**Hand-over after the visit to the hire firm**

They rent aircraft to site-security and inspection crews. They want a six-rotor drone with a steerable camera and room for their two side modules, and expect to take 100 a year. The hirers barely know the machine. They land hard, pack in haste and bring it back muddy.

- **Payload:** 2.5 kg, including the camera with its pointing gear and both modules.
- **Hover:** 0.35 h (21 minutes) with that payload.
- **Battery:** their own packs, 44.4 V and 22 Ah, 162 mm wide, 104 high, 288 long, 6.3 kg, with three M4 threads in one end face. Crews change them in the field without tools.
- **Side modules:** 0.75 kg each, about 250 long, 90 wide and 125 high. Each hangs by a lug 20 × 30 × 12 mm with two M4 cross threads 16 mm apart, and needs 12 V, 10 W and CAN.
- **Take-off mass:** under 25 kg, the limit of their permit.
- **Transport:** one person packs it without tools into a van bay 1.1 × 1.1 m and 0.75 m high.
- **Camera:** looks ahead, straight down and 25° above the horizon, and turns at least 140° to each side.
- **Landing:** often one side first. Allow three times the take-off weight on that side.
- **Ground:** stubble and long grass. The payload stays at least 200 mm up.
- **Weather:** passing showers, air up to 40 °C.
- **Steel structures:** it must hold its heading beside cranes and masts, where a compass is useless.
- **Starting:** no rotor may turn until someone standing at the aircraft has released it.
- **Repair:** their workshop changes a broken arm or a motor without soldering.

---

**1. What the hirers load it with**

The mass budget is 17 kg. A tally of the parts in aluminium, with the longer legs asked for below, comes nearer 19.5 kg, an estimate still to be weighed, so I size with 19.5 kg.

- Flight: 106 N of full thrust per motor. Six give 636 N, 3.3 times the weight of 191 N.
- Landing: 3 × 191.3 = 574 N on one skid.

**2. Twenty-one minutes from a pack I cannot change**

I choose 22-inch (559 mm) folding propellers. Each lifts 31.9 N, which takes 232 W in ideal hover. At 62 % overall efficiency, six need 2.25 kW, or 50.6 A. Over 0.35 h that takes 50.6 × 0.35 / 22 = 80.5 % of the pack. Electronics and payload draw up to about 85 W, another 3 %.

- 18-inch propellers need 22/18 times the power and stay up 17 minutes.
- 24-inch discs would all but touch. The 22-inch ones clear by about 50 mm.

The motors drive directly. At 375 W and about 3,240 rpm each gives at most 1.1 N m, against 1.85 rated.

**3. A 1.94 m aircraft in a 1.1 m bay**

Rigid arms don't fit. Removable arms leave six sets of leads to join before each flight and parts to lose. So all six arms fold down, corner arms by 90° and side arms by 80°, which stops them short of the legs. Folded, the aircraft measures about 0.89 × 0.86 × 0.63 m.

- The hinge pin lies 22 mm below the tube's axis. Thrust then presses the sleeve's end against the root block, and the latch bears only the arm's weight and its jolt in a landing.
- Full thrust puts 106 N × 473 mm = 50 N m on a side hinge. The end face reaches 18 mm above the axis, so it carries at least 50 / 0.040 = 1.25 kN.
- Six nested disc springs pull the hinge onto a friction washer, so that a released arm doesn't drop. Four would give an estimated 2.7 N m against a side arm's 2.8, and it could sink slowly. Six give 2.7 × 6 / 4 = 4.05 N m. The corner arms have the same stack, so that the workshop sets only one kind of hinge; whether one hand can still fold an arm has to be tested.
- The tubes are 30 × 1 mm 7075. Stress at the sleeve is 106 × 427 / 639 = 71 MPa, and the tip bends 4 mm. A 25 mm tube would bend 7 mm. Carbon would be lighter. I take aluminium because clamps and cross screws bear on it directly, and a hirer's damage shows as a dent.

**4. A hub that takes an arm's moment**

Two 2 mm 7075 plates stand 50 mm apart. An arm's 53 N m at the block's dowels becomes a pull and a push of about 1 kN, or about 40 MPa in the upper plate, where a slot and the dowel holes leave 13 mm of the block's 40 mm width. One 4 mm plate of the same weight would bend at about 500 MPa even over the full 40 mm, which is its yield.

Dowels carry this load and the screws clamp. Four lattice webs carry shear between the plates. The dowels stand in 3.1 mm plate holes so that the upper plate goes over all twelve at once. That play can let an arm settle by about 0.2°.

**5. Battery aft, payload forward**

The pack is 104 mm high, too tall for the hub, so it hangs in a cage under the tail. Its 6.3 kg × 140 mm roughly balances the camera (0.8 kg × 420 mm) and the modules (1.5 kg × 250 mm).

Flared strips guide the pack in with 1.4 mm play each side. The door drops into two slots and is held by one thumb screw.

Two 12 mm rails, 220 mm apart, carry the payload. With all 2.5 kg taken at the camera and 3 g, each sees 37 N × 192 mm / 88 = 81 MPa.

**6. A camera that turns clear of the modules**

Between the modules there are 71 mm from the centre line to each side, and the yoke sweeps 72 mm. So the gimbal stands ahead of them, where their nearest corners are 96 mm from the pan axis. The camera clears them by about 12 mm.

Hollow-shaft motors of 0.1 N m drive pan and tilt directly, and the leads pass through the shafts. That torque holds the 0.8 kg unit up to 12 mm out of balance. A peg and a lug stop the pan at ±165°, before the leads wind up. Tilt runs from −90° to +30° and has no hard stop, but the camera's lower end, 69 mm from its axis, can't pass the bridge 58 mm above it, so these leads can't wind up. Roll is levelled electronically, which saves a third axis.

**7. Legs for one-sided landings**

Each leg is a 25 × 1 mm 7075 tube splayed 15.3°, on a 20 × 1.5 mm skid.

- Strut at its bracket: 574 × 116 / 435 = 153 MPa in bending, 160 with the push along the leg.
- Skid at the tee, with both feet down: 287 × 205 / 375 = 157 MPa.

A milled tower between the plates, over each bracket, spreads the leg's moment into both. The camera's lowest sweep is about 270 mm above the ground.

**8. Rain, steel and starting**

- A white canopy covers the hub's electronics. The dish under its top cap drains through a hose.
- Two satellite antennas 324 mm apart give heading without the compass.
- A button in the tail wall must be pressed before the speed controllers get any signal.

**9. Leads that unplug**

Two 6 AWG leads feed a distribution board with a 70 A fuse for each arm. Each arm's power lead ends in a plug that passes through tube and root block. Three plugs join each motor to the speed controller in its pod. The payload plugs into the belly.

**Making, at 100 aircraft a year**

- Hub plates, cage floor, payload plate: 7075, laser-cut. The hub plates' dowel holes are reamed in a jig.
- Root blocks, sleeves, latches, hangers: 7075, milled.
- Leg brackets, towers, tees: 6061, milled.
- Tubes: sawn, and all but the rails drilled in jigs.
- Pods, 600 a year: investment-cast A356, with seats milled. Saucer, neck and collar are one piece.
- Panels, covers, grips, the gimbal's yoke and pan housing: PA12, printed from powder. No moulds are needed, and holes may point any way.
- Camera case: its own 6063 extrusion.
- Canopy: ASA, vacuum-formed, so its flanks need draft.
- Cage walls, battery door: phenolic laminate, routed.
- Bought: motors, propellers, radios, regulators, flight controller, bearings, connectors.

**Assembly**

1. Fit sockets, root blocks, webs, distribution board and leg towers to the lower plate.
2. Hang cage, grips, rails and whip antennas.
3. Close the hub with the equipped upper plate, then slide in the side and nose panels.
4. Fit legs and tail panel.
5. Build each arm, lead its plug through the block, pin it, set the brake nut, fit the latch and plug it in.
6. Slide on the payload, hang the modules and connect them.
7. Fit canopy, battery and propellers.

For service, an arm comes off with its pin, power plug and signal plug. On the side arms the antenna lead unplugs too.

**Check against the brief**

- Payload 2.5 kg: met by calculation, with thrust 3.3 times the weight and the rails at 81 MPa.
- Hover 21 minutes: just reached on paper at 19.5 kg, with nothing to spare but the sixth left in the pack. At 40 °C, air 8 % thinner takes 4 % more power, and 21 minutes use 0.805 × 1.04 + 0.03 = 87 % of the pack. To be tested. Each further 100 g costs about 10 s and has to be saved elsewhere.
- Pack change without tools: met, once the workshop has screwed a handle to each pack.
- Modules: met. A seat for the lug, 12 V and CAN are provided: the slot is 20.3 × 30.4 mm, its screw holes are 16 mm apart, and each 2 A outlet gives 24 W for the 10 W.
- Under 25 kg: met, 17 kg budgeted and about 19.5 kg tallied.
- Van bay, no tools: met, 0.89 × 0.86 × 0.63 m. One person: to be tested. The pack comes out first, which leaves 19.5 − 6.3 = 13.2 kg to lift. The hub then balances 6.3 × 140 / 13.2 = 67 mm ahead of its middle. A bar under each side, from 32 to 132 mm ahead, is the grip: that point lies within the hand's reach, and the fingers hook behind the bar. With the pack in, the aircraft would tip aft off the grips. Folding on stubble: missed. Folded side pods hang only 9 mm above the floor, so it must be folded on hard ground. For stubble the legs must be 0.1 m longer: the pods then hang 0.11 m up, and at 0.73 m high the aircraft still enters the bay with 17 mm to spare. Taller stubble still calls for hard ground.
- Camera angles: met, ±165° and −90° to +30°. The modules hide part of the level view to the sides and aft, which is a shortfall there. Question to the buyer: will it do to turn the whole aircraft for those views?
- One-sided landing: strut and skid hold by calculation, even on one foot alone. There a skid with a 1 mm wall would see 574 × 205 / 270 = 436 MPa, close to yield; with 1.5 mm it sees 574 × 205 / 375 = 314 MPa. That foot stands 230 mm ahead of the strut or behind it and bends the strut too. The leg reaches 116 mm out, so this makes 574 × √(116² + 230²) / 435 = 340 MPa. The longer leg would reach 143 mm out and see 357 MPa. The strut holds either way. The whole gear is to be drop-tested.
- Payload 200 mm up: met, about 270 mm.
- Showers and mud: to be tested. The belly is open, and I claim no IP rating. Its window under the distribution board needs a cover, which isn't in the model yet. Latches and hinge brakes have to be tried muddy.
- 40 °C: to be tested. The gimbal's driver boards sit in closed pockets, and their temperature has to be worked out first.
- Heading beside steel: to be tested. Cranes can hide satellites or reflect their signals; how long the gyros must then hold the heading is still to be calculated.
- Release at the aircraft: the button is there. That the flight controller holds back its signal until then is to be tested. The button lies between the tail rotors, whose discs are only about 0.14 m apart, so the controller must also delay the start until that person has stepped clear.
- Repair without solder: met, if spare motors and arms are stocked with their plugs already on the leads.

The model that follows still lacks the belly window's cover and the longer legs. Its heights all count from the ground, so the whole aircraft has to be redrawn 0.1 m higher with them. No aircraft goes to the hirers before they are in and the tests above are passed.

design.py (build123d, millimetres) builds the pieces and their assembly, and ends with product, the parts list, where each made piece names the folder of its shop programs. Its other words: bodies: what moves as one, the first standing still; joins: how the copies of a body hold; joints: a tree, each at 0 in the pose drawn; stops: copies that meet at the end of a range; springs: their two ends; cables: drawn only; order: each copy with the way it comes from, and how far; show: about six seconds of the product at work; yearly: how many are made in a year; spec: the ratings, loads, sizes and flows of such a product; drives: what moves each axis; tools: tool points with their payload; balances: it walks, flies, swims or balances. Part 1 of 5:

FILE: design.py
"""Industrial hexacopter: folding arms and blades, caged battery, pan and tilt camera, two side modules. The nose points to +y."""

import math
from functools import cache

from build123d import *


# ---------------------------------------------------------------- fasteners
CLEAR = {2.2: 2.6, 2.5: 2.9, 2.9: 3.4, 3: 3.4, 4: 4.5}  # clearance hole for each screw
LOCATING_D = 3.1  # an M3 screw that clocks a tube stands in this hole
PITCH = {2.5: 0.45, 3: 0.5, 4: 0.7, 5: 0.8}
INCH = 25.4
FINE_PITCH = {5: 0.5, 6.35: INCH / 36, 8: 1, 10: 0.75, 12: 1, 16: 1.5}  # bushings of the button, the sockets and the jacks
PILOT = {2.2: 1.7, 2.9: 2.3}  # for thread-forming screws in PA12
RUN_OUT = 3  # pitches of drilled hole under a blind thread
LEAD_IN, PLUG_GRIP, BEARING_FIT = 0.5, 0.02, 0.01
INSERT_D, INSERT_L, SPACER_D = 4, 4, 6
DOWEL_D, DOWEL_L, DOWEL_IN, DOWEL_HOLE = 3, 8, 6, 3.02  # pressed so deep into a root block; reamed hole in a yoke arm
BLOCK_DOWEL_SEAT = 2.98  # reamed undersize, so that it keeps its dowel
PLATE_DOWEL_HOLE = 3.1  # reamed in both hub plates from one jig, with room for the deck to go over twelve dowels at once

# ---------------------------------------------------------------- hub
BELLY, PLATE, HUB_GAP = 484, 2, 50
FLOOR = BELLY + PLATE
CEILING = FLOOR + HUB_GAP
DECK = CEILING + PLATE
HUB_CHAMFER, WALL, PANEL_FLANGE, PANEL_PLAY, PANEL_END_PLAY = 11, 2, 9, 0.3, 0.7
WAIST_Y = (-70, 40)  # the hub's sides are parallel between these
PANEL_SCREWS_AT, PANEL_BOSS = (0.2, 0.8), (7, 8.5)  # a panel slides in between the plates and is screwed from below
RIM_IN, SILL_IN = 6, 16  # the canopy's screws and the panels' screws, from the hub's outline
INSERTS_AT = (0.75, 0.5, 0.5, 0.5, 0.25)  # the canopy's screw along each panel, clear of the satellite antennas
WEB_T, WEB_BAYS, WEB_BAR, WEB_NODE, WEB_THREAD = 6, 4, 3, (8, 10), 7  # four lattice webs carry shear from the corner arms to the legs
HUB_WEBS = {"Front web": (172, 36, 58), "Rear web": (132, -222, 50)}  # x, y of the first node, length of a bay
STANDOFFS = [(s * x, y) for s in (1, -1) for x, y in ((36, -228), (44, -62), (44, 62), (58, 302))]
BELLY_WINDOWS = [(0, -176, 120, 84), (0, -246, 52, 32), (0, -100, 120, 48), (0, 0, 84, 76), (0, 236, 150, 54)] + [(s * x, *rest) for s in (1, -1) for x, *rest in (
    (76, 146, 128, 104), (104, -140, 38, 132), (112, 60, 88, 44), (171, -62, 56, 44), (122, 274, 60, 56), (52, 282, 66, 24))]  # x, y, width, length
DECK_WINDOWS = [(0, 140, 88, 124), (0, -236, 52, 44), (0, 294, 92, 34), (0, -12, 44, 56), (0, -106, 44, 64)] + [(s * x, *rest) for s in (1, -1) for x, *rest in (
    (89, 0, 70, 88), (87, -108, 74, 80), (82, -186, 84, 54), (166, -78, 50, 76), (154, -152, 26, 52), (108, 81, 110, 30), (134, 162, 58, 112), (76, 140, 44, 52),
    (109, 268, 80, 62), (191, 110, 20, 124))]  # the first pair lets fingers at the arm plugs
WINDOW_R, KEY_HOLE_D = 14, 7  # a key reaches the lower plate's screws through windows and holes in the deck
TAIL_SCREWS, TAIL_SCREW_Z = (-120, -85, 0, 85, 120), 531.5
RAIL_DEPTH, RAIL_SCREWS, RAIL_SCREW_IN, TAIL_CANOPY_X = 20, (-100, 100), 16, 42  # the rail behind the tail panel
STATUS_W, STATUS_H, STATUS_Z = 41, 22, 507
STATUS_BOARD, STATUS_POSTS, STATUS_GAP, STATUS_PLUGS = (68, 16), (-28, 28), 6, (-12, 14)
STATUS_BOARD_Z, BOARD = 502.5, 1.6
BUTTON_AT, BUTTON_D = (29, 515), 5
GRIP, GRIP_AT, GRIP_SCREWS = (16, 100, 16), (191, 82), (-25, 25)  # width, length, height; a bar under each side of the hub, with room for fingers behind it

# ---------------------------------------------------------------- arms
ROOT_Z, RISE, CANT, POD_TILT = 522, 5, 3, 2
SIDE_ROOT, NOSE_ROOT, TAIL_ROOT = (225, 0, 0), (190, 315, 45), (146, -274, -54)  # x, y, heading
LONG_REACH, SHORT_REACH = 477, 360
ROOTS = [SIDE_ROOT, NOSE_ROOT, *[(-x, y, 180 - a) for x, y, a in (NOSE_ROOT, SIDE_ROOT, TAIL_ROOT)], TAIL_ROOT]
ARMS, SIDE_ARMS, CORNER_ARMS = range(6), (0, 3), (1, 2, 4, 5)
CLOCKWISE, COUNTERCLOCKWISE, PORT, STARBOARD = (0, 2, 4), (1, 3, 5), (2, 3, 4), (0, 1, 5)
PROP_HEADINGS = (50, -36, -22, 0, 43, 59)
TUBE_D, TUBE_WALL, SOCKET_D, SOCKET_PLAY = 30, 1, 36, 0.15
BLOCK_L, BLOCK_W, BLOCK_WALL, BLOCK_FRONT = 30, 40, 8, 9
BLOCK_SCREWS, BLOCK_DOWELS = ([(x, s * (BLOCK_W - BLOCK_WALL) / 2) for s in (1, -1)] for x in (-19.5, -26.5))  # the dowels carry the arm's moment into the plates
BLOCK_THREAD, BLOCK_BORE, BLOCK_ROOF = 9, 21, 10.5
LINER_WALL, LINER_L, LINER_PROUD, MOUTH_R = 1, 11, 1, 2  # the leads fold over a rubber liner and the sleeve's rounded mouth
BLOCK_WINDOW = (-19, -11.5, 14, 20)  # x, z, length, height
HEAD_W, HEAD_Z, EAR_R = 20, 18, 5.5
FOLD_PIN, FOLD_PIN_D, CHEEK_R = (4, -22), 6, 7.5  # x along the arm, z
KNUCKLE_W, KNUCKLE_END, HEEL, KNUCKLE_RELIEF = 22, 16, 8.5, 8.5
BUSH_D, BUSH_L, BUSH_FLANGE_D, BUSH_FLANGE, PLAIN_BUSH_L, BUSH_GRIP = 8, 8, 12, 1, 10, 0.04
# The fold is braked: six nested disc springs draw the knuckle onto a friction washer with 1950 N, which gives 4.05 N m
BRAKE_T, DISCS, DISC_TRAVEL, PIN_WASHER = 1.5, 6, 0.19, (10, 5.3, 1)
CLEVIS_W = KNUCKLE_W + 2 * BRAKE_T
FOLD_PIN_PLAY, PIN_HEAD, PIN_SHANK, PIN_THREAD, PIN_L, PIN_KEY = 0.03, (10, 10), 31.5, 5, 44, (4, 4)  # the head slides in its cheek and bears on the bush; hexagon socket
CORNER_FOLD, SIDE_FOLD = 90, 80  # its heel stops a side arm short of its leg
SLEEVE_L, SLEEVE_SEAT, SLEEVE_BORE, SPOT_D, SPOT_DEPTH = 50, 5, 25, 8, 0.6
TUBE_SCREW_X, TUBE_SCREW_SEAT, TUBE_SCREW_PAD = 11.5, 19.5, 8  # short screws clock and keep the tube, and leave its bore to the leads
SLEEVE_CLAMPS, SLIT_START = (25, 41), 19
LUG_W, LUG_Z, CLAMP_Z, SLIT, BLEND_R = 14, -24.5, -19.5, 2, 6.5
TOOTH_L, TOOTH_W, TOOTH_Z = 9, 10, 26
LATCH_PIVOT, LATCH_W, LATCH_PIN_D, LATCH_LIFT, LATCH_PLAY, LATCH_POCKET = (-14, 23), 10, 3, 15, 0.1, 9
LATCH_TAIL, HOOK_Z, LATCH_PIN_PLAY, LATCH_SIDE_PLAY = -29, 22, 0.2, 0.2  # the arm's pull on the hook points at the pivot, so it cannot lift the latch
SPRING_X, SPRING_D, SPRING_WIRE, SPRING_COILS, SPRING_SEATS, SPRING_FREE = -24, 7, 1, 8, (12, 28), 21  # 25 N: the horn lifts at 4 N
SPRING_POCKET_D = 8.5  # in the block: room for the spring to bow as the latch lifts

# ---------------------------------------------------------------- pods, motors, propellers
POD_R, POD_TOP, POD_RIM, POD_BOTTOM, POD_ROOM_R, POD_ROOF = 43, 17, 3, -5, 39.5, 13
NECK_W, NECK_TOP, NECK_X, PASSAGE, PASSAGE_Z = 28, 14, -37, (22, 12), 3  # the arm plug passes, so that a pod comes off with its leads
COLLAR_END, COLLAR_CONE, COLLAR_SEAT, COLLAR_NOSE = -91, -55, -53, -44
COLLAR_CLAMPS, COLLAR_SLIT_END, POD_KEY_X = (-65, -81), -58, -73
POD_SCREWS, POD_BOSS_D = [(30, a) for a in (62, 180 - 48, -90)], 8  # radius, angle
PHASE_HOLES, PHASE_HOLE_D, STROBE_HOLE_X, STROBE_HOLE_D = [(20, y) for y in (-13, 0, 13)], 4.5, -44, 4
ESC_R, ESC_TOP = 38, 10  # the speed controller lies under the motor
ESC_LEADS, ESC_SIGNAL, ESC_STROBE = [(-27, 7), (-27, -7)], (-14, 0), (-25.5, -20)  # plus and minus; plugs
BULLET_D, BULLET_L, BULLET_SOCKET, BULLET_HOLE = 3.5, 6, (4.5, 8), 4.6  # the board plugs onto the motor's three leads
PAD_SIZE, PAD_AT, PAD_T, HEAT_BOSS_Z = (8, 40), (27.5, 0), 1.5, 12  # gap pad under a boss of the roof, squeezed to 1 by the transistors
LAMP_R, LAMP_ANGLES, LAMP_D, COVER_WALL, COVER_SEAT = 36, (-17, 0, 17), 6, 1.6, -1
LAMP_HOLE_D = 6.6  # ISO 273 medium: the three printed light pipes go in together, and their glue fills the gap
STROBE_D, STROBE_H, DOME_H = 32, 12, 15
MOTOR_D, MOTOR_H, MOTOR_BASE, MOTOR_SLOTS, MOTOR_POLES, MOTOR_SHAFT = 68.6, 34, 6.5, 24, 28, 8
MOTOR_SCREWS = [(16, a) for a in (45, 135, 225, 315)]  # motor base: four M4 on a 32 circle
STATOR_D, STATOR_Z, MOTOR_BEARING, MOTOR_BEARINGS_Z = 60, (11, 24), (16, 5), (3, 22)
PROP_D, PROP_PITCH, PROP_SCREWS, PILOT_D = 559, 188, [(0, 9), (0, -9)], 6  # propeller seat: two M3 on an 18 circle
BLADE_BOLT, BLADE_BOLT_D, BLADE_Z, BLADE_ROOT_T, BLADE_NECK, BLADE_FOLD = 20, 5, 10.5, 6, 9, 90
PROP_HUB_W, PROP_HUB_H, PROP_HUB_PLATE = 25, 16.5, 2.5
BLADE_DROOP, BLADE_STIFF = 6, 80  # of the tip, at rest; the radius where it begins
BLADE_ROWS = [(36, 8, 17, 4, 5), (46, 11, 30, 17, 5), (58, 13, 43, 22, 5), (80, 15, 50, 20, 4.5), (110, 15, 48, 15, 4), (150, 14, 42, 11, 3.4),
              (195, 12, 34, 9, 2.8), (240, 9, 25, 7, 2.2), (268, 5, 17, 6, 1.6), (PROP_D / 2, -1, 7, 6, 1)]  # radius, leading edge, chord, angle, thickness

# ---------------------------------------------------------------- canopy, cap, antennas
GASKET, CANOPY_WALL, CANOPY_FLANGE, CANOPY_R = 1, 1.8, 10, 8
GASKET_FREE, CANOPY_HOLE_D = 1.5, 4  # foam, squeezed by a third down to its spacers; the holes leave the canopy room to swell in the sun
RIM, TOOL_EDGE_R = DECK + GASKET, 2.5
CORE = CANOPY_WALL + TOOL_EDGE_R  # the sharp-edged core lies so far under the skin
LATCH_BAY = (-33, 22)  # the flange goes round each latch: back, half width
CROWN_FACETS = [  # three points on each facet of the right half
    [(0, -275, 541), (60, -275, 541), (60, -245, 575)], [(116, -275, 541), (105, -200, 575), (60, -245, 575)],
    [(152, -255, 541), (208, -70, 541), (178, -62, 575)], [(211, -70, 541), (211, 40, 541), (180, 40, 575)],
    [(211, 40, 541), (191, 297, 541), (180, 38, 575)], [(191, 280, 541), (152, 319, 541), (120, 280, 575)],
    [(60, 319, 541), (0, 319, 541), (0, 283, 575)], [(0, -245, 575), (60, -245, 575), (0, 120, 612)],
    [(0, 120, 612), (60, 120, 612), (0, 283, 583)], [(63, 120, 612), (141, -60, 581), (141, 120, 581)],
    [(60, -245, 575), (141, -60, 581), (63, 120, 612)], [(63, 120, 612), (141, 170, 581), (60, 283, 583)]]
SHOULDER_FACETS = [
    [(155, -256, 541), (211, -71, 541), (182, -62, 575)], [(215, -70, 541), (215, 40, 541), (188, 40, 575)],
    [(215, 40, 541), (195, 297, 541), (186, 38, 575)], [(188, -60, 576), (188, 40, 576), (141, 40, 582)],
    [(130, -215, 541), (180, -215, 541), (160, -140, 579)], [(190, 250, 541), (130, 250, 541), (160, 170, 579)],
    [(125, 100, 541), (125, -100, 541), (138, 0, 582)]]
DENT, DENTS = 1.5, [  # sunk panels on flank and shoulder: the facet, and the floor's corners seen from above
    (CROWN_FACETS[10], [(73, -112), (102, -112), (96, 5), (73, 55)]), (SHOULDER_FACETS[0], [(174, -158), (196, -85), (182, -85), (166, -140)])]
ROOF_DENT = [(-34, -220), (34, -220), (44, -34), (-44, -34)]  # the sunk panel behind the cap
CHANNEL_X, CHANNEL_W, CHANNEL_END, CHANNEL_Z = 119, 30, -140, 563  # a stalk stands in each channel
FOOT_BASE, FOOT_PAD, FOOT_LEAD = (26, 32), (18, 24), (114.5, 8)  # the antennas stand on the canopy; a foam frame seals round each foot's pad; x and size of the lead's hole
CAP_D, CAP_H, CAP_AT, CAP_LEAN, CAP_WALL, CAP_SCREWS = 75, 8, (0, 40, 620), 22, 1.6, (-30, 30)
WELL_D, WELL_Y, WELL_Z, MAST_D = 108, 45, 590, 24
MAST_SCREWS, MAST_LEAD_Z, DRAIN_Y, DRAIN_D = [(16, a) for a in (30, 150, 270)], 566, 92, 4
WELL_SEAL, WELL_SEAL_FREE, CAP_LIP = (WELL_D + 13, WELL_D + 1, 2.7), 4, 2.5  # foam ring between dish and roof: outside, inside, squeezed
SPOUT_D, SPOUT_L, HOSE_D, HOSE_GRIP, HOSE_END = 7, 16, 9, 10, BELLY - 8  # the drain's hose ends under the belly
STALK_FOOT, STALK_LEAN, STALK_D, STALK_BORE, STALK_L, STALK_GRIP = (120, -160, 568), 45, 6, 4, 45, 12
FOOT_SCREWS = (-8.5, 8.5)
STALK_SETS, STALK_SET_SEAT, STALK_SET_HOLE = (STALK_GRIP / 2, STALK_L - STALK_GRIP / 2), 6.6, 1.3  # at each end a screw's point seats in a hole of the stalk and presses it to its socket
GNSS_D, GNSS_H, GNSS_AT, GNSS_SCREWS = 85, 16, (162, -160, 612), (-14, 14)
SMA_D, SMA_HOLE, SMA_WALL, SMA_THREAD, PANEL_NUT = 6.35, 6.5, 2, 8, 2  # antenna sockets: SMA, 1/4-36
WHIP_AT, WHIP_PLUG_L, WHIP_L = (156, -105, 441), 36, 200
WHIP_BRACKET_W, WHIP_WEB_X, WHIP_FLANGE, WHIP_SCREWS = 30, 14, 26, (-9, 9)
PADDLE_X, PADDLE_CLAMP_W, PADDLE_SOCKET, PADDLE_DIP, PADDLE_L, PADDLE_D = 154, 17, (6, -26, -2), 50, 150, 18
PADDLE_BOSS = (18, 23, 11)  # a cup round the socket takes the antenna's moment
COAX_HOLE_X = 105

# ---------------------------------------------------------------- landing gear, rails, battery
LEG_X, LEG_SPLAY, LEG_D, LEG_WALL, LEG_SEAT, LEG_SOCKET_D, LEG_SOCKET_L = 180, 15.3, 25, 1, 9, 31, 48
LEG_SCREWS, LEG_HEAD, LEG_CLAMPS, LEG_CLAMP_X = [(x, y) for x in (-2, -27) for y in (21, -21)], (-34, 56, 13), (30, 42), -17
LEG_LUG_X, LEG_SLIT_END, LEG_THREAD, LEG_BOLT_Z = -22, 19, 7, 20  # a bolt at the top and a pin at the tee set the skid fore and aft
TOWER_BOSS, TOWER_WALL, TOWER_WINDOW, TOWER_WINDOW_Z = 9, 2, 24, 33  # a box between the plates takes each leg's moment
SKID_Z, SKID_D, SKID_WALL, SKID_L, FOOT_D, FOOT_L = 14, 20, 1.5, 500, 28, 50
TEE_L, TEE_D, TEE_SHOULDER, TEE_SPIGOT, TEE_BOLTS = 50, LEG_D, 18, 40, (-18, 18)
TEE_BORE, TEE_SEAT, BOND_GAP, TEE_PIN_Z, TEE_PIN_L = 17, 12, 0.15, 38, 26
LEG_L = round((BELLY - SKID_Z) / math.cos(math.radians(LEG_SPLAY)), 1)
RAIL_X, RAIL_Z, RAIL_D, RAIL_WALL, RAIL_Y = 110, 459, 12, 1, (-250, 430)
RAIL_PLAY, RAIL_CAP = 0.1, (17, 12)
HANGER_W, HANGER_T, HANGER_SCREW_X, HANGER_SLIT_Z, HANGER_THREADS = 27, 8, 9.5, 4, (9, 7)
HANGERS_Y, CLAMPS_Y = (-222, 228), (300, 415)
PACK, PACK_TAIL, PACK_Z = (162, 288, 104), -284, 375.5  # 12 cells, 22 Ah
GAUGE_AT, GAUGE_SIZE, GAUGE_SUNK, PLUG_AT, PLUG_SIZE = (-27, 454), (67, 18), 3, (66, 442), (25, 22, 30)
PLUG_NOSE, CONTACT_D, CONTACT_PITCH, CONTACT_IN, MAIN_D = (12, 22), 7, 10, 20, 8  # 6 AWG leads; inside the plug
POST, POST_THREAD, POSTS_X, POSTS_Y, SIDE_SCREWS_Z, CAGE_BOTTOM = 8, 9, 88, (-258, -22), (390, 418, 462), 368
GUIDE_Z, GUIDE_H, GUIDE_PLAY, GUIDE_FLARE, GUIDE_SCREWS_Y = 386, 9, 1.4, (6, 24), (-176.5, -103.5)  # a strip guides the pack all along each side, from a flared mouth
HANDLE_Z, HANDLE_BAR, HANDLE_REACH, HANDLE_SCREW_X = 472, 11, 34, 74
CAGE_TABS_Y, END_TAB_Z, TAB_L, TAB_PLAY = (-190, -90), 405, 30, 0.3
PACK_PAD, PACK_PAD_TAPER, PACK_PADS_AT, PACK_END_PLAY = (10, 160, 6.4), (20, 3.4), (72, -150), 1  # slippery foam strips, squeezed to 4.5, hold the pack down
DOOR_TOP, DOOR_HUMP, KNOB_Z, DOOR_WINDOWS, DOOR_TABS_X = 426, 441, 432, (37, 398, 58, 37), (-50, 50)

# ---------------------------------------------------------------- electronics
PDB_SIZE, PDB_SCREWS, PDB_LIFT, PDB_T = (124, 112), [(x, y) for x in (54, -54) for y in (49, -49)], 6, 2.5
OUTLETS_Y, XT60, XT60_PITCH, LEAD_PADS = (-32, 0, 32), (16, 16, 8), 7.2, ((14, -44), (-14, -44))
XT60_PIN_X, XT60_TAB_X, XT60_TAB_PITCH, XT60_SLOT = -13, -7, 13.5, (1.7, 0.6)  # XT60PW-F: two pins, and two tabs that take the plugging force; from the board's edge
XT60_SHOULDER, XT60_NOSE = -5, 7.5  # the plug's shroud goes over the socket's nose
MAIN_HOLE_D, LEAD_HOLE_D = 6.5, 2.8  # plated holes for the leads
OUTLET_PINS, OUTLET_TABS = ([[(s * (PDB_SIZE[0] / 2 + x), y + s * d) for d in (pitch / 2, -pitch / 2)] for s in (1, -1) for y in OUTLETS_Y]
                            for x, pitch in ((XT60_PIN_X, XT60_PITCH), (XT60_TAB_X, XT60_TAB_PITCH)))
REGULATOR_OUTLETS, SENSE_PLUG = [(x, 49) for x in (15, -15, 0)], (-40, -16)
PDB_TOP = FLOOR + PDB_LIFT + PDB_T
DAMPER_H, DAMPER_D, DAMPER_NECK = 15, 17, 8
SOFT_DAMPER_WALL = 0.9  # 0.6 N/mm: the flight controller sways at 25 Hz, under the rotors' 54 Hz in the hover
FC_Y, FC_SIZE, FC_DAMPERS, FC_SCREWS = -52, (46, 90, 20), [(x, y) for x in (36, -36) for y in (42, -42)], (-36, 36)
UNITS = {  # width, length, height; places on the deck
    "Satellite receiver": ((60, 50, 16), [(0, -172)]), "Radio": ((52, 84, 20), [(76, 140), (-76, 140)]),
    "Logic regulator": ((28, 56, 14), [(40, 240), (-40, 240)]), "Payload regulator": ((36, 64, 18), [(0, 240)])}
UNIT_SCREW_IN, SOCKET_PITCH, SOCKET_DEPTH = 7, 13, 2
LEAD_GROMMET, LEAD_GROMMET_D, LEAD_PITCH, GROMMET_D = (150, -170), 24, 9, 10
GROMMETS = [(s * 143, -130) for s in (1, -1)]
# The payload plugs into the belly: M8 for each module's supply and data, M12 for the gimbal, SMA for the video
SUPPLY_SOCKETS, DATA_SOCKETS, GIMBAL_SOCKET, VIDEO_SOCKET = [(s * 155, 140) for s in (1, -1)], [(s * 155, 168) for s in (1, -1)], (0, 280), (158, 100)
ROUND_SOCKETS = {8: (10, 12, 3, 7), 12: (16, 15, 4, 9)}  # by the plug's thread: thread in the panel, its length, flange, depth for the plug
ROUND_PLUGS = {8: (6.5, 10, 11, 12.5, 43), 12: (8.5, 20, 14, 19, 55)}  # length of thread, ring's size and end, body, length

# ---------------------------------------------------------------- payload
PAYLOAD_TOP = 2 * RAIL_Z - BELLY
GIMBAL_Y, TILT_Z, PAN_RANGE, TILT_RANGE = 420, 346, (-165, 165), (-90, 30)  # ahead of the modules, so that the camera clears them at every pan and tilt
PAN_STOP_R, PAN_PEG_D, PAN_STOP_Z = 25.5, 5, (421, 427)  # a peg on the bridge meets a lug on the housing before the leads wind up
GIMBAL_DAMPERS, PAN_HOLE_D = [(x, y) for x in (42, -42) for y in (36, -36)], 58
GM_D, GM_H, GM_BORE, GM_SHAFT, GM_THREAD = 38, 15, 6, 9, 3.5  # gimbal motors
GM_BASE_SCREWS, GM_BELL_SCREWS = [(13, a) for a in (90, 210, 330)], [(9.5, a) for a in (90, 210, 330)]
DRIVER_R, DRIVER_SCREWS, DRIVER_GAP, WEB = 19, (-15, 15), 5, 2.5
DRIVER_PLUGS, GM_LEAD, GM_LEAD_D = ((0, -12.3), (-1, 9.2)), (0, -15.5), 4.5  # in and out
YOKE_R, YOKE_IN, YOKE_OUT, YOKE_COVER, BRIDGE_Z = 22, 43, 69, 1.5, (404, 418)
YOKE_SCREWS, YOKE_COVER_SCREWS = (-12, 12), [(x, 36) for x in (-16, 16)]
YOKE_DOWELS, YOKE_DOWEL_SEAT = (-17.5, 17.5), 2.9  # in jig-drilled holes, they put both arms in line
PAN_SCREWS = [(24, a) for a in (90, 210, 330)]
CAMERA_W, CAMERA_Z, CAMERA_L, CAMERA_WALL, CAMERA_R, LID_T = 82, (-69, 41), 60, 2, 5, 3
LID_SIDE, LID_SPIGOT, LID_PLAY = 1.5, (1.5, 2), 0.3  # each lid enters the case, and is bedded in silicone sealant
SIDE_FINS, FIN_PITCH, FIN_DEPTH, SIDE_WALL = 9, 5, 2.5, 4
CAMERA_PORTS = [(x, z) for x in (33.5, -33.5) for z in (35, -63)]
BACK_FINS, JACKS, GLANDS = (10, 5.5, -7, 36, 6), [(21, -48), (-21, -48)], [(31, -19), (-31, -19)]  # fins: count, pitch, from, to, height
BACK_PADS, BACK_PAD_H, BACK_BOSS = [(34, 26, -22), (14, 34, -45)], 2, (10, (-5, -27))  # a raised tee under the fins: width, height, middle; its round boss
JACK_D, LID_THREAD, DRIVER_HOLE_D, LINER_HOLE_D = 12, 8, 5, 6.5
ZOOM_SIZE, ZOOM_SCREWS, LENS_Z, LENS_D = (44, 54, 54), (-16, 16), 12, 40
IMU_SIZE, IMU_SCREWS = (22, 36, 12), (-11, 11)  # the gimbal steadies the camera by this inertial unit
STUB_D, STUB_FLANGE, STUB_SCREWS, IDLER = (10, 6), (34, 2.5), [(13.5, a) for a in (30, 150, 270)], (19, 5, 7)  # idler: bearing 6800, holder
STUB_END, STUB_SHOULDER, HOLDER_D, HOLDER_H, HOLDER_PLAY, HOLDER_CHAMFER = 1, 12.4, 34, 8.5, 0.02, 0.5  # the bearing floats in its holder
MODULE_X, MODULE_Y, MODULE_TOP = 115, 247, 400
MODULE_LUG, MODULE_SCREWS, PYLON_SEAT = (20, 30, 12), (-12, 4), 15
BARREL_D, BARREL_Z, BARREL_END, MODULE_HEAD = 40, 298, 112, (80, 288, 381, 360)  # head: width, bottom, top, front


# ================================================================ helpers
BASE = (Align.CENTER, Align.CENTER, Align.MIN)
UP, DOWN, RIGHT, LEFT, FORE, AFT = (0, 0, 1), (0, 0, -1), (1, 0, 0), (-1, 0, 0), (0, 1, 0), (0, -1, 0)
CUT = Mode.SUBTRACT


def facing(at, way):
    return Plane(origin=at, z_dir=way).location


def polar(spots):
    return [(r * math.cos(math.radians(a)), r * math.sin(math.radians(a))) for r, a in spots]


def swing(u, v, angle):
    c, s = math.cos(math.radians(angle)), math.sin(math.radians(angle))
    return u * c - v * s, u * s + v * c


def rod(d, at, way, length, mode=Mode.ADD):
    with Locations(facing(at, way)):
        Cylinder(d / 2, length, align=BASE, mode=mode)


def bore(d, at, way, depth, lead_in=0.0):
    rod(d, at, way, depth, CUT)
    if lead_in:
        with Locations(facing(at, way)):
            Cone(d / 2 + lead_in, d / 2, lead_in, align=BASE, mode=CUT)


def tapped(d, at, way, depth):
    """A blind thread, and the drilled hole under it."""
    bore(d, at, way, depth)
    bore(d - PITCH[d], at, way, depth + RUN_OUT * PITCH[d])


def reamed(d, at, way, depth):
    """A blind hole for a pin that goes in so deep, and the drilled hole under it."""
    bore(d, at, way, depth + 1)
    bore(d - 0.2, at, way, depth + 2)


def slab(xs, ys, zs, mode=Mode.ADD):
    with Locations((sum(xs) / 2, sum(ys) / 2, sum(zs) / 2)):
        Box(*(abs(b - a) for a, b in (xs, ys, zs)), mode=mode)


def both(width):
    return -width / 2, width / 2


def outline(points, plane=Plane.XY, radius=0.0):
    with BuildSketch(plane) as sketch:
        Polygon(*points, align=None)
        if radius:
            fillet(sketch.vertices(), radius)
    return sketch.sketch


def rounded(plane, width, height, radius, at=(0, 0)):
    with BuildSketch(plane) as sketch:
        with Locations(at):
            RectangleRounded(width, height, radius)
    return sketch.sketch


def spun(profile, mode=Mode.ADD):
    """Revolves (radius, z) points about the z axis."""
    revolve(outline(profile, Plane.XZ), Axis.Z, mode=mode)


def hexagon(flats, z, height, mode=Mode.ADD):
    with BuildSketch(Plane.XY.offset(z)) as sketch:
        RegularPolygon(flats / 2, 6, major_radius=False)
    extrude(sketch.sketch, height, mode=mode)


def holes(d, spots):
    """Round holes in the sketch at hand."""
    with Locations(*spots):
        Circle(d / 2, mode=CUT)


def windows(rows, radius=WINDOW_R):
    for x, y, width, length in rows:
        with Locations((x, y)):
            RectangleRounded(width, length, min(radius, 0.45 * min(width, length)), mode=CUT)


def mortise(at, width, length):
    """A routed slot for a tab, its corners relieved by the cutter."""
    with Locations(at):
        Rectangle(width + TAB_PLAY, length + TAB_PLAY, mode=CUT)
        with GridLocations(width + TAB_PLAY - 1.4, length + TAB_PLAY - 1.4, 2, 2):
            Circle(1.1, mode=CUT)


def tube(d, wall, length):
    with BuildPart() as part:
        rod(d, (0, 0, 0), RIGHT, length)
        bore(d - 2 * wall, (0, 0, 0), RIGHT, length)
    return part.part


# ================================================================ frames
def root(k):
    """On the hub's wall, x level and outward."""
    x, y, heading = ROOTS[k]
    return Pos(x, y, ROOT_Z) * Rot(0, 0, heading)


def arm(k):
    return root(k) * Rot(0, -RISE, 0)


def reach(k):
    return LONG_REACH if k in SIDE_ARMS else SHORT_REACH


def collar(k):
    """The pod is canted so that its thrust helps the motor's torque to yaw the aircraft."""
    return arm(k) * Pos(reach(k), 0, 0) * Rot(-CANT if k in CLOCKWISE else CANT, 0, 0)


def pod(k):
    return collar(k) * Rot(0, -POD_TILT, 0)


def motor(k):
    return pod(k) * Pos(0, 0, POD_TOP)


def rotor(k):
    return motor(k) * Rot(0, 0, PROP_HEADINGS[k] - ROOTS[k][2])


def blade(k, j):
    return rotor(k) * Rot(0, 0, 180 * j) * Pos(BLADE_BOLT, 0, MOTOR_H + BLADE_Z)


def side(s):
    """The right side's frame (1), or the same turned round for the left (-1)."""
    return Rot(0, 0, 0 if s > 0 else 180)


def leg(s):
    return side(s) * Pos(LEG_X, 0, BELLY) * Rot(0, -LEG_SPLAY, 0)


def stalk_foot(s):
    return Pos(s * STALK_FOOT[0], *STALK_FOOT[1:]) * side(s)


def point(frame, x=0, y=0, z=0):
    return list((frame * Pos(x, y, z)).position)


def way(frame, x=0, y=0, z=1):
    return list(((frame * Pos(x, y, z)).position - frame.position).normalized())


COLLAR_FRAME = Rot(0, POD_TILT, 0)
STALK_FRAME = Rot(0, STALK_LEAN, 0)
CAP_FRAME = Pos(*CAP_AT) * Rot(CAP_LEAN, 0, 0)
CAMERA = Pos(0, GIMBAL_Y, TILT_Z)
PAN_MOTOR = Pos(0, GIMBAL_Y, BRIDGE_Z[1] + GM_H) * Rot(180, 0, 0)
TILT_SIDES = [CAMERA * Plane((s * (CAMERA_W / 2 + GM_H), 0, 0), (0, -s, 0), (-s, 0, 0)).location for s in (1, -1)]
CARRIER_Z = PAYLOAD_TOP + DAMPER_H


def paddle_socket(s):
    """In the frame of a side arm, behind its tube."""
    x, y, z = PADDLE_SOCKET
    return Pos(PADDLE_X + x, s * y, z) * Rot(0, 90 + PADDLE_DIP, 0)


# ================================================================ hub
def root_corners(x, y, heading):
    half = BLOCK_W / 2 + PANEL_PLAY
    return [(x + u, y + v) for u, v in (swing(0, -half, heading), swing(0, half, heading))]


HALF_HUB = [*root_corners(*TAIL_ROOT), *[(SIDE_ROOT[0], y) for y in WAIST_Y], *root_corners(*NOSE_ROOT)]
HUB = HALF_HUB + [(-x, y) for x, y in reversed(HALF_HUB)]
TAIL_Y = HUB[0][1]
PANEL_EDGES = {"Right rear panel": 1, "Right front panel": 3, "Nose panel": 5, "Left front panel": 7, "Left rear panel": 9}


def on_edge(edge, share, inset):
    a, b = Vector(HUB[edge]), Vector(HUB[(edge + 1) % len(HUB)])
    spot = a + (b - a) * share + Vector(0, 0, 1).cross((b - a).normalized()) * inset
    return spot.X, spot.Y


def hub_plan(inset, z=0):
    with BuildSketch(Plane.XY.offset(z)) as plan:
        Polygon(*HUB, align=None)
        if inset:
            offset(amount=-inset, kind=Kind.INTERSECTION)
    return plan.sketch


def around_roots(spots):
    return [tuple(point(root(k), x, y)[:2]) for k in ARMS for x, y in spots]


def panel_screws(edge):
    return [on_edge(edge, share, SILL_IN) for share in PANEL_SCREWS_AT]


def web_nodes(name, upper):
    """Along a web: both ends are screwed to both plates, the nodes between to one plate in turn."""
    return [i * HUB_WEBS[name][2] for i in range(WEB_BAYS + 1) if i in (0, WEB_BAYS) or i % 2 == upper]


def web_holes(upper):
    return [(s * x, y + along) for name, (x, y, _) in HUB_WEBS.items() for s in (1, -1) for along in web_nodes(name, upper)]


def unit_screws(size):
    return [(0, y) for y in both(size[1] - 2 * UNIT_SCREW_IN)]


PANEL_INSERTS = {edge: on_edge(edge, share, RIM_IN) for edge, share in zip(PANEL_EDGES.values(), INSERTS_AT)}
RAIL_INSERTS = [(s * TAIL_CANOPY_X, TAIL_Y + RIM_IN) for s in (1, -1)]
CANOPY_SCREWS = [*PANEL_INSERTS.values(), *RAIL_INSERTS]
HANGER_HOLES = [(s * (RAIL_X + d), y) for s in (1, -1) for y in HANGERS_Y for d in (HANGER_SCREW_X, -HANGER_SCREW_X)]
LEG_HOLES = [(s * (LEG_X + x), s * y) for s in (1, -1) for x, y in LEG_SCREWS]
POSTS = [(s * POSTS_X, y) for s in (1, -1) for y in POSTS_Y]
WHIP_HOLES = [(s * WHIP_AT[0], WHIP_AT[1] + y) for s in (1, -1) for y in WHIP_SCREWS]
GRIP_HOLES = [(s * GRIP_AT[0], GRIP_AT[1] + y) for s in (1, -1) for y in GRIP_SCREWS]
UNIT_HOLES = [(x + u, y + v) for size, spots in UNITS.values() for x, y in spots for u, v in unit_screws(size)]
MAST_HOLES = [(x, WELL_Y + y) for x, y in polar(MAST_SCREWS)]
PANEL_HOLES = [spot for edge in PANEL_EDGES.values() for spot in panel_screws(edge)]
DOWEL_HOLES = around_roots(BLOCK_DOWELS)
RAIL_HOLES = [(x, TAIL_Y + RAIL_SCREW_IN) for x in RAIL_SCREWS]


@cache
def make_lower_plate():
    with BuildPart() as part:
        with BuildSketch() as plan:
            add(hub_plan(HUB_CHAMFER))
            fillet(plan.vertices(), 3)
            windows(BELLY_WINDOWS)
            holes(CLEAR[4], around_roots(BLOCK_SCREWS) + LEG_HOLES + POSTS)
            holes(CLEAR[3], STANDOFFS + PDB_SCREWS + HANGER_HOLES + WHIP_HOLES + GRIP_HOLES + PANEL_HOLES + web_holes(False))
            holes(PLATE_DOWEL_HOLE, DOWEL_HOLES)
            holes(ROUND_SOCKETS[8][0] + 0.2, SUPPLY_SOCKETS + DATA_SOCKETS)
            holes(ROUND_SOCKETS[12][0] + 0.2, [GIMBAL_SOCKET])
            holes(SMA_HOLE, [VIDEO_SOCKET])
            holes(HOSE_D + 3, [(0, DRAIN_Y)])
            holes(GROMMET_D, GROMMETS)
            holes(LEAD_GROMMET_D, [LEAD_GROMMET])
        extrude(amount=PLATE)
    return part.part


def notched_plan(inset, back, half_width, radius, z=0):
    """The hub's outline, notched at each arm's root."""
    with BuildSketch(Plane.XY.offset(z)) as plan:
        add(hub_plan(inset))
        for x, y, heading in ROOTS:
            with Locations(Pos(x, y) * Rot(0, 0, heading)):
                RectangleRounded(-2 * back, 2 * half_width, radius, mode=CUT)
    return plan.sketch


@cache
def make_upper_plate():
    with BuildPart() as part:
        with BuildSketch():
            add(notched_plan(0, -BLOCK_L - 1.5, HEAD_W / 2 + 0.3, 2))
            for x, y, heading in ROOTS:  # clear of each sleeve's end
                with Locations(Pos(x, y) * Rot(0, 0, heading)):
                    RectangleRounded(6, SOCKET_D, 2, mode=CUT)
            windows(DECK_WINDOWS)
            holes(CLEAR[4], around_roots(BLOCK_SCREWS) + LEG_HOLES)
            holes(KEY_HOLE_D, POSTS + HANGER_HOLES)
            holes(CLEAR[3], STANDOFFS + CANOPY_SCREWS + UNIT_HOLES + MAST_HOLES + RAIL_HOLES + web_holes(True))
            holes(PLATE_DOWEL_HOLE, DOWEL_HOLES)
            holes(DAMPER_NECK, [(x, FC_Y + y) for x, y in FC_DAMPERS])
        extrude(amount=PLATE)
    return part.part


@cache
def hub_wall():
    """The hub's wall with its chamfer and two flanges, parted by the six root blocks."""
    knee = FLOOR + HUB_CHAMFER
    with BuildPart() as wall:
        loft([hub_plan(HUB_CHAMFER, FLOOR), hub_plan(0, knee), hub_plan(0, CEILING)], ruled=True)
        lean = WALL * (math.sqrt(2) - 1)
        loft([hub_plan(HUB_CHAMFER + lean, FLOOR + WALL), hub_plan(WALL, knee + lean), hub_plan(WALL, CEILING - WALL)], ruled=True, mode=CUT)
        extrude(hub_plan(HUB_CHAMFER + PANEL_FLANGE, FLOOR), HUB_GAP, mode=CUT)
        extrude(hub_plan(WALL + PANEL_FLANGE, knee + WALL), HUB_GAP, mode=CUT)
        for k in ARMS:
            with Locations(root(k)):
                Box(4 * BLOCK_L, BLOCK_W + 2 * PANEL_END_PLAY, 2 * HUB_GAP, mode=CUT)
    return wall.part


def wall_at(edge):
    spot = Vector(*on_edge(edge, 0.5, 0), ROOT_Z)
    return min(hub_wall().solids(), key=lambda solid: (solid.center() - spot).length)


def panel(edge):
    with BuildPart() as part:
        add(wall_at(edge))
        for spot in panel_screws(edge):
            rod(PANEL_BOSS[0], (*spot, FLOOR), UP, PANEL_BOSS[1])
            bore(PILOT[2.9], (*spot, FLOOR), UP, PANEL_BOSS[1])
        seat = (*PANEL_INSERTS[edge], CEILING)
        rod(9.5, seat, DOWN, 9)
        bore(INSERT_D, seat, DOWN, 7)
    return part.part


@cache
def make_web(name):
    """Drawn flat: x along the hub, y up. The two plates are its chords."""
    bay, (width, height) = HUB_WEBS[name][2], WEB_NODE
    levels = (height / 2, HUB_GAP - height / 2)
    zigzag = [(i * bay, levels[i % 2]) for i in range(WEB_BAYS + 1)]
    with BuildPart() as part:
        with BuildSketch():
            for start, end in (*zip(zigzag, zigzag[1:]), *[[(x, y) for y in levels] for x in (0, WEB_BAYS * bay)]):
                SlotCenterPoint((Vector(start) + Vector(end)) / 2, end, WEB_BAR)
            with Locations(*[(x, y) for upper, y in enumerate(levels) for x in web_nodes(name, upper)]):
                RectangleRounded(width, height, 1)
        extrude(amount=WEB_T)
        for upper, direction in enumerate((FORE, AFT)):
            for x in web_nodes(name, upper):
                tapped(3, (x, upper * HUB_GAP, WEB_T / 2), direction, WEB_THREAD)
    return part.part


@cache
def make_right_rear_panel():
    return panel(PANEL_EDGES["Right rear panel"])


@cache
def make_right_front_panel():
    return panel(PANEL_EDGES["Right front panel"])


@cache
def make_left_rear_panel():
    return mirror(make_right_rear_panel(), Plane.YZ)


@cache
def make_left_front_panel():
    return mirror(make_right_front_panel(), Plane.YZ)


@cache
def make_nose_panel():
    return panel(PANEL_EDGES["Nose panel"])


@cache
def make_tail_panel():
    inner = TAIL_Y + WALL
    with BuildPart() as part:
        add(wall_at(len(HUB) - 1))
        slab(both(2 * SIDE_ROOT[0]), (inner, inner + RAIL_DEPTH), (CEILING - 2 * WALL, DECK), CUT)  # the tail rail takes the flange's place
        extrude(rounded(Plane.XZ.offset(-TAIL_Y), STATUS_W, STATUS_H, 4, (0, STATUS_Z)), -WALL - 2, mode=CUT)
        for x in STATUS_POSTS:
            rod(6.5, (x, inner, STATUS_BOARD_Z), FORE, STATUS_GAP)
            bore(PILOT[2.2], (x, inner + STATUS_GAP, STATUS_BOARD_Z), AFT, STATUS_GAP)
        bore(BUTTON_D + 0.3, (BUTTON_AT[0], TAIL_Y, BUTTON_AT[1]), FORE, WALL)
        for x in TAIL_SCREWS:
            bore(CLEAR[2.2], (x, TAIL_Y, TAIL_SCREW_Z), FORE, WALL)
    return part.part


@cache
def make_tail_rail():
    half, face, bottom = HUB[0][0] - 3, TAIL_Y + WALL, 2 * TAIL_SCREW_Z - CEILING
    taper = (RAIL_DEPTH - WALL) / math.tan(math.radians(-TAIL_ROOT[2]))
    with BuildPart() as part:
        back = TAIL_Y + RAIL_DEPTH
        extrude(outline([(-half, face), (half, face), (half - taper, back), (taper - half, back)], Plane.XY.offset(bottom)), CEILING - bottom)
        slab(both(2 * RAIL_SCREWS[1] - 14), (face + 8, back), (bottom, CEILING), CUT)
        for x in TAIL_SCREWS:
            bore(PILOT[2.2], (x, face, TAIL_SCREW_Z), FORE, 6)
        for spot in RAIL_INSERTS:
            bore(INSERT_D, (*spot, CEILING), DOWN, 6.5)
        for spot in RAIL_HOLES:
            bore(PILOT[2.9], (*spot, CEILING), DOWN, CEILING - bottom)
    return part.part


@cache
def make_status_window():
    with BuildPart() as part:
        extrude(rounded(Plane.XY, STATUS_W - 0.4, STATUS_H - 0.4, 3.8), WALL + 1)
        chamfer(part.edges().group_by(Axis.Z)[-1], 0.8)
        extrude(rounded(Plane.XY.shift_origin((0, 2, 0)), STATUS_W + 5, STATUS_H - 1, 4), -1.2)  # glued behind the wall
    return part.part


@cache
def make_status_board():
    with BuildPart() as part:
        with BuildSketch():
            RectangleRounded(*STATUS_BOARD, 2)
            holes(2.7, [(x, 0) for x in STATUS_POSTS])
        extrude(amount=BOARD)
    return part.part


@cache
def make_safety_button():
    with BuildPart() as part:
        spun([(0, 2), (1.4, 2), (1.6, 1), (2.8, 1), (3.3, 0), (BUTTON_D / 2, 0), (BUTTON_D / 2, -7), (2, -7), (2, -11), (0, -11)])
    return part.part


@cache
def make_grip():
    """A bar under the belly; the fingers hook behind it, and lifting presses it to the plate."""
    width, length, height = GRIP
    with BuildPart() as part:
        extrude(rounded(Plane.XY, width, length, 6), -height)
        fillet(part.edges().group_by(Axis.Z)[0], 4)
        for y in GRIP_SCREWS:
            bore(PILOT[2.9], (0, y, 0), DOWN, 8)
    return part.part


@cache
def make_standoff():
    with BuildPart() as part:
        hexagon(5.5, 0, HUB_GAP)
        bore(3, (0, 0, 0), UP, 9)
        bore(3, (0, 0, HUB_GAP), DOWN, 9)
    return part.part


@cache
def grommet(d, bore_d, bores=(0,)):
    with BuildPart() as part:
        r = d / 2
        spun([(0, -1.5), (r + 0.5, -1.5), (r + 1.5, 0), (r, 0), (r, PLATE), (r + 1.5, PLATE), (r + 0.5, PLATE + 1.5), (0, PLATE + 1.5)])
        for x in bores:
            bore(bore_d, (x, 0, -1.5), UP, PLATE + 3)
    return part.part


# Coax grommet: rubber grommet 6 x 4 x 1.5
RUBBER_GROMMET_HOLE = 6  # hole in the panel
RUBBER_GROMMET_T = 1.5  # panel thickness
RUBBER_GROMMET_BORE = 4  # bore, for the cable
RUBBER_GROMMET_OD = 9  # flange diameter
RUBBER_GROMMET_F = 1.5  # flange thickness, each side
RUBBER_GROMMET_H = 4.5  # height over all
RUBBER_GROMMET_SKIN = 0  # skin that closes the bore at the outer face, 0 if open

def make_rubber_grommet_grommet():
    with BuildPart() as grommet:
        with Locations((0, 0, RUBBER_GROMMET_F / 2), (0, 0, -RUBBER_GROMMET_T - RUBBER_GROMMET_F / 2)):
            Cylinder(RUBBER_GROMMET_OD / 2, RUBBER_GROMMET_F)
        fillet(grommet.edges(), 0.4 * RUBBER_GROMMET_F)
        with Locations((0, 0, -RUBBER_GROMMET_T / 2)):
            Cylinder(RUBBER_GROMMET_HOLE / 2, RUBBER_GROMMET_T)  # the groove that the panel sits in
        with Locations((0, 0, RUBBER_GROMMET_F - RUBBER_GROMMET_SKIN)):
            Cylinder(RUBBER_GROMMET_BORE / 2, RUBBER_GROMMET_H - RUBBER_GROMMET_SKIN, align=(Align.CENTER, Align.CENTER, Align.MAX), mode=Mode.SUBTRACT)
        rims = grommet.edges().filter_by(GeomType.CIRCLE).filter_by(lambda e: abs(e.radius - RUBBER_GROMMET_BORE / 2) < 0.01).sort_by(Axis.Z)
        fillet(rims[:1] if RUBBER_GROMMET_SKIN else rims, 0.2 * RUBBER_GROMMET_F)
    return grommet.part


# ================================================================ arm root, fold and latch
PIN_IN_ROOT = swing(*FOLD_PIN, RISE)
CLEVIS_BACK = PIN_IN_ROOT[0] - HEEL


@cache
def make_root_block():
    bottom, shoulder = FLOOR - ROOT_Z, CEILING - ROOT_Z
    px, pz = PIN_IN_ROOT
    face = lambda z: (-z * math.tan(math.radians(RISE)), z)  # the sleeve's end bears here under thrust
    with BuildPart() as part:
        with BuildSketch(Plane.XZ) as profile:
            Polygon((-BLOCK_L, bottom), (CLEVIS_BACK, bottom), (px + 4, pz - CHEEK_R + 1.2), (px, pz + CHEEK_R), face(pz + CHEEK_R), face(HEAD_Z),
                    (LATCH_PIVOT[0] + 4.2, LATCH_PIVOT[1] + 3.5), (LATCH_PIVOT[0] - 4.2, LATCH_PIVOT[1] + 3.5), (SPRING_X, HEAD_Z), (-BLOCK_L, HEAD_Z), align=None)
            with Locations(PIN_IN_ROOT):
                Circle(CHEEK_R)
            with Locations(LATCH_PIVOT):
                Circle(EAR_R)
            fillet(profile.vertices().sort_by_distance((face(pz + CHEEK_R)[0], pz + CHEEK_R, 0))[0], 1.6)
            windows([BLOCK_WINDOW], 4.5)
        extrude(amount=BLOCK_W / 2, both=True)
        for s in (1, -1):  # the head rises through the upper plate
            slab((-BLOCK_L, 2), (s * HEAD_W / 2, s * BLOCK_W), (shoulder, 40), CUT)
        slab((-BLOCK_L, 2), both(LATCH_W + LATCH_SIDE_PLAY), (HEAD_Z, 40), CUT)
        slab((CLEVIS_BACK, 20), both(CLEVIS_W), (bottom, pz + HEEL + 1), CUT)
        extrude(rounded(Plane.XY.offset(bottom), 2 * (BLOCK_L - BLOCK_FRONT), BLOCK_W - 2 * BLOCK_WALL, BLEND_R, (-BLOCK_L, 0)), BLOCK_ROOF - bottom, mode=CUT)
        bore(BLOCK_BORE, (5, 0, 0), LEFT, BLOCK_FRONT + BLEND_R + 5)  # cable way
        bore(SPRING_POCKET_D, (SPRING_X, 0, HEAD_Z), DOWN, HEAD_Z - SPRING_SEATS[0])
        bore(FOLD_PIN_D, (px, 0, pz), AFT, BLOCK_W)
        bore(PIN_HEAD[0], (px, BLOCK_W / 2, pz), AFT, BLOCK_W / 2, 0.3)
        bore(LATCH_PIN_D, (LATCH_PIVOT[0], HEAD_W / 2, LATCH_PIVOT[1]), AFT, HEAD_W)
        for x, y in BLOCK_SCREWS:
            tapped(4, (x, y, bottom), UP, BLOCK_THREAD)
            tapped(4, (x, y, shoulder), DOWN, BLOCK_THREAD)
        for x, y in BLOCK_DOWELS:
            reamed(BLOCK_DOWEL_SEAT, (x, y, bottom), UP, DOWEL_IN)
            reamed(BLOCK_DOWEL_SEAT, (x, y, shoulder), DOWN, DOWEL_IN)
    return part.part


@cache
def make_root_liner():
    with BuildPart() as part:
        rod(BLOCK_BORE + 0.2, (0, 0, LINER_PROUD), DOWN, LINER_L)
        bore(BLOCK_BORE - 2 * LINER_WALL, (0, 0, LINER_PROUD), DOWN, LINER_L)
        fillet(part.edges().filter_by(GeomType.CIRCLE), LINER_WALL / 2)
    return part.part


def socket_section(plane, d, ribs):
    """A round socket with ribs (width, reach up or down) that blend into it."""
    with BuildSketch(plane) as section:
        Circle(d / 2)
        for width, far in ribs:
            with Locations((0, far / 2)):
                Rectangle(width, abs(far))
        inside = [v for v in section.vertices() if abs(math.hypot(v.X, v.Y) - d / 2) < 0.01 and abs(v.Y) > 1]
        fillet(inside, BLEND_R)
    return section.sketch


def clamp_screw_hole(frame, x):
    """Clearance in the near jaw, thread in the far one."""
    with Locations(frame * facing((x, -LUG_W / 2, CLAMP_Z), FORE)):
        Cylinder(3 / 2, LUG_W + 4, align=BASE, mode=CUT)
        Cylinder(CLEAR[3] / 2, LUG_W / 2, align=BASE, mode=CUT)
        Cylinder(6.5 / 2, 10, align=(Align.CENTER, Align.CENTER, Align.MAX), mode=CUT)


def slit(plane, start, end, depth):
    with BuildSketch(plane) as slot:
        SlotCenterPoint(((start + end) / 2, 0), (end, 0), SLIT)
    extrude(slot.sketch, depth, mode=CUT)


def sleeve(fold_angle):
    px, pz = FOLD_PIN
    heel = lambda u, v: tuple(a + b for a, b in zip(FOLD_PIN, swing(u, v, fold_angle - 90 - RISE)))  # flat on the block when folded
    knuckle, lug, tooth = (KNUCKLE_W, math.floor(heel(KNUCKLE_END, -HEEL)[1])), (LUG_W, LUG_Z), (TOOTH_W, TOOTH_Z)
    half_pad = [(TUBE_D / 2 - 1, -11), (TUBE_SCREW_SEAT, -TUBE_SCREW_PAD / 2), (TUBE_SCREW_SEAT, TUBE_SCREW_PAD / 2), (TUBE_D / 2 - 1, 11)]
    pads = half_pad + [(-y, -z) for y, z in half_pad]
    with BuildPart() as part:
        extrude(socket_section(Plane.YZ, SOCKET_D, [knuckle, tooth]), TOOTH_L)
        extrude(socket_section(Plane.YZ, SOCKET_D, [knuckle]), KNUCKLE_END)
        extrude(socket_section(Plane.YZ, SOCKET_D, [lug]), SLEEVE_L)
        extrude(outline(pads, Plane.YZ), KNUCKLE_END)
        extrude(outline([(-1, pz), (-1, pz - 15), (KNUCKLE_END + 1, pz - 15), heel(KNUCKLE_END, -HEEL), heel(2.5, -HEEL)], Plane.XZ), SOCKET_D, both=True, mode=CUT)
        rod(2 * CHEEK_R, (px, -KNUCKLE_W / 2, pz), FORE, KNUCKLE_W)
        for s in (1, -1):
            bore(2 * KNUCKLE_RELIEF, (px, s * KNUCKLE_W / 2, pz), (0, s, 0), SOCKET_D)
        bore(TUBE_D + SOCKET_PLAY, (SLEEVE_L, 0, 0), LEFT, SLEEVE_L - SLEEVE_SEAT, LEAD_IN)
        bore(SLEEVE_BORE, (SLEEVE_L, 0, 0), LEFT, SLEEVE_L)
        fillet(part.edges(Select.LAST).filter_by(GeomType.CIRCLE).sort_by(Axis.X)[0], MOUTH_R)
        bore(BUSH_D, (px, KNUCKLE_W / 2, pz), AFT, KNUCKLE_W, 0.3)
        bore(3, (TUBE_SCREW_X, SOCKET_D, 0), AFT, 2 * SOCKET_D)
        slit(Plane.XY.offset(LUG_Z), SLIT_START, SLEEVE_L + 2, 11)
        for x in SLEEVE_CLAMPS:
            clamp_screw_hole(Pos(), x)
    return part.part


@cache
def make_corner_sleeve():
    return sleeve(CORNER_FOLD)


@cache
def make_side_sleeve():
    return sleeve(SIDE_FOLD)


@cache
def make_fold_pin():
    r, thread_r = (FOLD_PIN_D - FOLD_PIN_PLAY) / 2, PIN_THREAD / 2
    head_r, head_h = (PIN_HEAD[0] - FOLD_PIN_PLAY) / 2, PIN_HEAD[1]
    with BuildPart() as part:
        spun([(0, head_h), (head_r - LEAD_IN, head_h), (head_r, head_h - LEAD_IN), (head_r, 0), (r, 0), (r, r - thread_r - PIN_SHANK), (thread_r, -PIN_SHANK),
              (thread_r, LEAD_IN - PIN_L), (thread_r - LEAD_IN, -PIN_L), (0, -PIN_L)])
        hexagon(PIN_KEY[0], head_h, -PIN_KEY[1], CUT)
        bore(PIN_KEY[0], (0, 0, head_h), DOWN, PIN_KEY[1] + 1)
    return part.part


# Disc spring DIN 2093 A 10
DISC_SPRING_OD = 10  # outside
DISC_SPRING_ID = 5.2  # inside
DISC_SPRING_T = 0.5  # thickness
DISC_SPRING_L0 = 0.75  # height, unloaded
DISC_SPRING_H0 = 0.25  # height of the cone, travel to flat


@cache
def make_disc_spring():  # drawn unloaded; its nut is drawn into it by its travel
    with BuildPart() as part:
        spun([(DISC_SPRING_OD / 2, 0), (DISC_SPRING_OD / 2, DISC_SPRING_T), (DISC_SPRING_ID / 2, DISC_SPRING_L0), (DISC_SPRING_ID / 2, DISC_SPRING_H0)])
    return part.part


@cache
def make_friction_washer():
    return ring(2 * CHEEK_R, BUSH_D + 0.1, BRAKE_T)


@cache
def make_plain_bush():  # it stands out of the knuckle and centres the friction washer
    with BuildPart() as part:
        r, inner, end = (BUSH_D + BUSH_GRIP) / 2, FOLD_PIN_D / 2 + 0.01, BUSH_FLANGE - PLAIN_BUSH_L
        spun([(inner, end), (r - 0.3, end), (r, end + LEAD_IN), (r, BUSH_FLANGE), (inner, BUSH_FLANGE)])
    return part.part


@cache
def make_fold_bush():
    with BuildPart() as part:
        r, inner, end = (BUSH_D + BUSH_GRIP) / 2, FOLD_PIN_D / 2 + 0.01, BUSH_FLANGE - BUSH_L
        spun([(inner, end), (r - 0.3, end), (r, end + LEAD_IN), (r, 0), (BUSH_FLANGE_D / 2, 0), (BUSH_FLANGE_D / 2, BUSH_FLANGE), (inner, BUSH_FLANGE)])
    return part.part


@cache
def make_latch():
    """A hook with a ramp and a finger horn; its belly rests on the block, and its tail stops the lift."""
    px, pz = LATCH_PIVOT
    lift = math.radians(LATCH_LIFT)
    tail = pz + ((px - LATCH_TAIL) * math.sin(lift) - (pz - HEAD_Z)) / math.cos(lift)
    on_arm = lambda x, z: swing(x, z, RISE)
    catch = TOOTH_L + LATCH_PLAY
    with BuildPart() as part:
        with BuildSketch(Plane.XZ) as profile:
            Polygon((LATCH_TAIL, tail), (px - 4, tail), (px - 2, HEAD_Z + 0.7), (px + 5, HEAD_Z + 0.7), (px + 7, HEAD_Z), on_arm(-1, HEAD_Z + 0.16), on_arm(-1, TOOTH_Z + 1.6),
                    on_arm(catch, TOOTH_Z + 1.6), on_arm(catch, HOOK_Z), on_arm(catch + 3, HOOK_Z), on_arm(24, TOOTH_Z + 0.5), (36, 29), (48, 32), (47, 34),
                    (32, 32.5), (16, 32.5), (4, 35), (px, 35), (LATCH_TAIL, 29), align=None)
            fillet([v for v in profile.vertices() if v.Y > 32 and v.X < 40], 12)
            fillet([v for v in profile.vertices() if v.X > 45], 0.8)
            holes(LATCH_PIN_D + LATCH_PIN_PLAY, [LATCH_PIVOT])
        extrude(amount=LATCH_W / 2, both=True)
        bore(SPRING_D + 0.4, (SPRING_X, 0, SPRING_SEATS[1]), DOWN, LATCH_POCKET)
    return part.part


@cache
def make_latch_spring():
    with BuildPart() as part:
        rod(SPRING_D, (0, 0, 0), UP, SPRING_SEATS[1] - SPRING_SEATS[0])
        bore(SPRING_D - 2 * SPRING_WIRE, (0, 0, 0), UP, SPRING_FREE)
    return part.part


def key_ways():
    """The pod's screw finds the first hole on a clockwise rotor's arm; on the others the tube goes in half a turn round, and it finds the second."""
    return [(0, *swing(0, 1, angle)) for angle in (-CANT, 180 + CANT)]


def arm_tube(length, coax):
    with BuildPart() as part:
        add(tube(TUBE_D, TUBE_WALL, length + COLLAR_SEAT - SLEEVE_SEAT))
        bore(LOCATING_D, (TUBE_SCREW_X - SLEEVE_SEAT, TUBE_D, 0), AFT, 2 * TUBE_D)
        for direction in key_ways():
            bore(LOCATING_D, (length + POD_KEY_X - SLEEVE_SEAT, 0, 0), direction, TUBE_D)
        if coax:
            bore(RUBBER_GROMMET_HOLE, (COAX_HOLE_X - SLEEVE_SEAT, 0, 0), AFT, TUBE_D)
    return part.part


@cache
def make_long_arm_tube():
    return arm_tube(LONG_REACH, True)


@cache
def make_short_arm_tube():
    return arm_tube(SHORT_REACH, False)
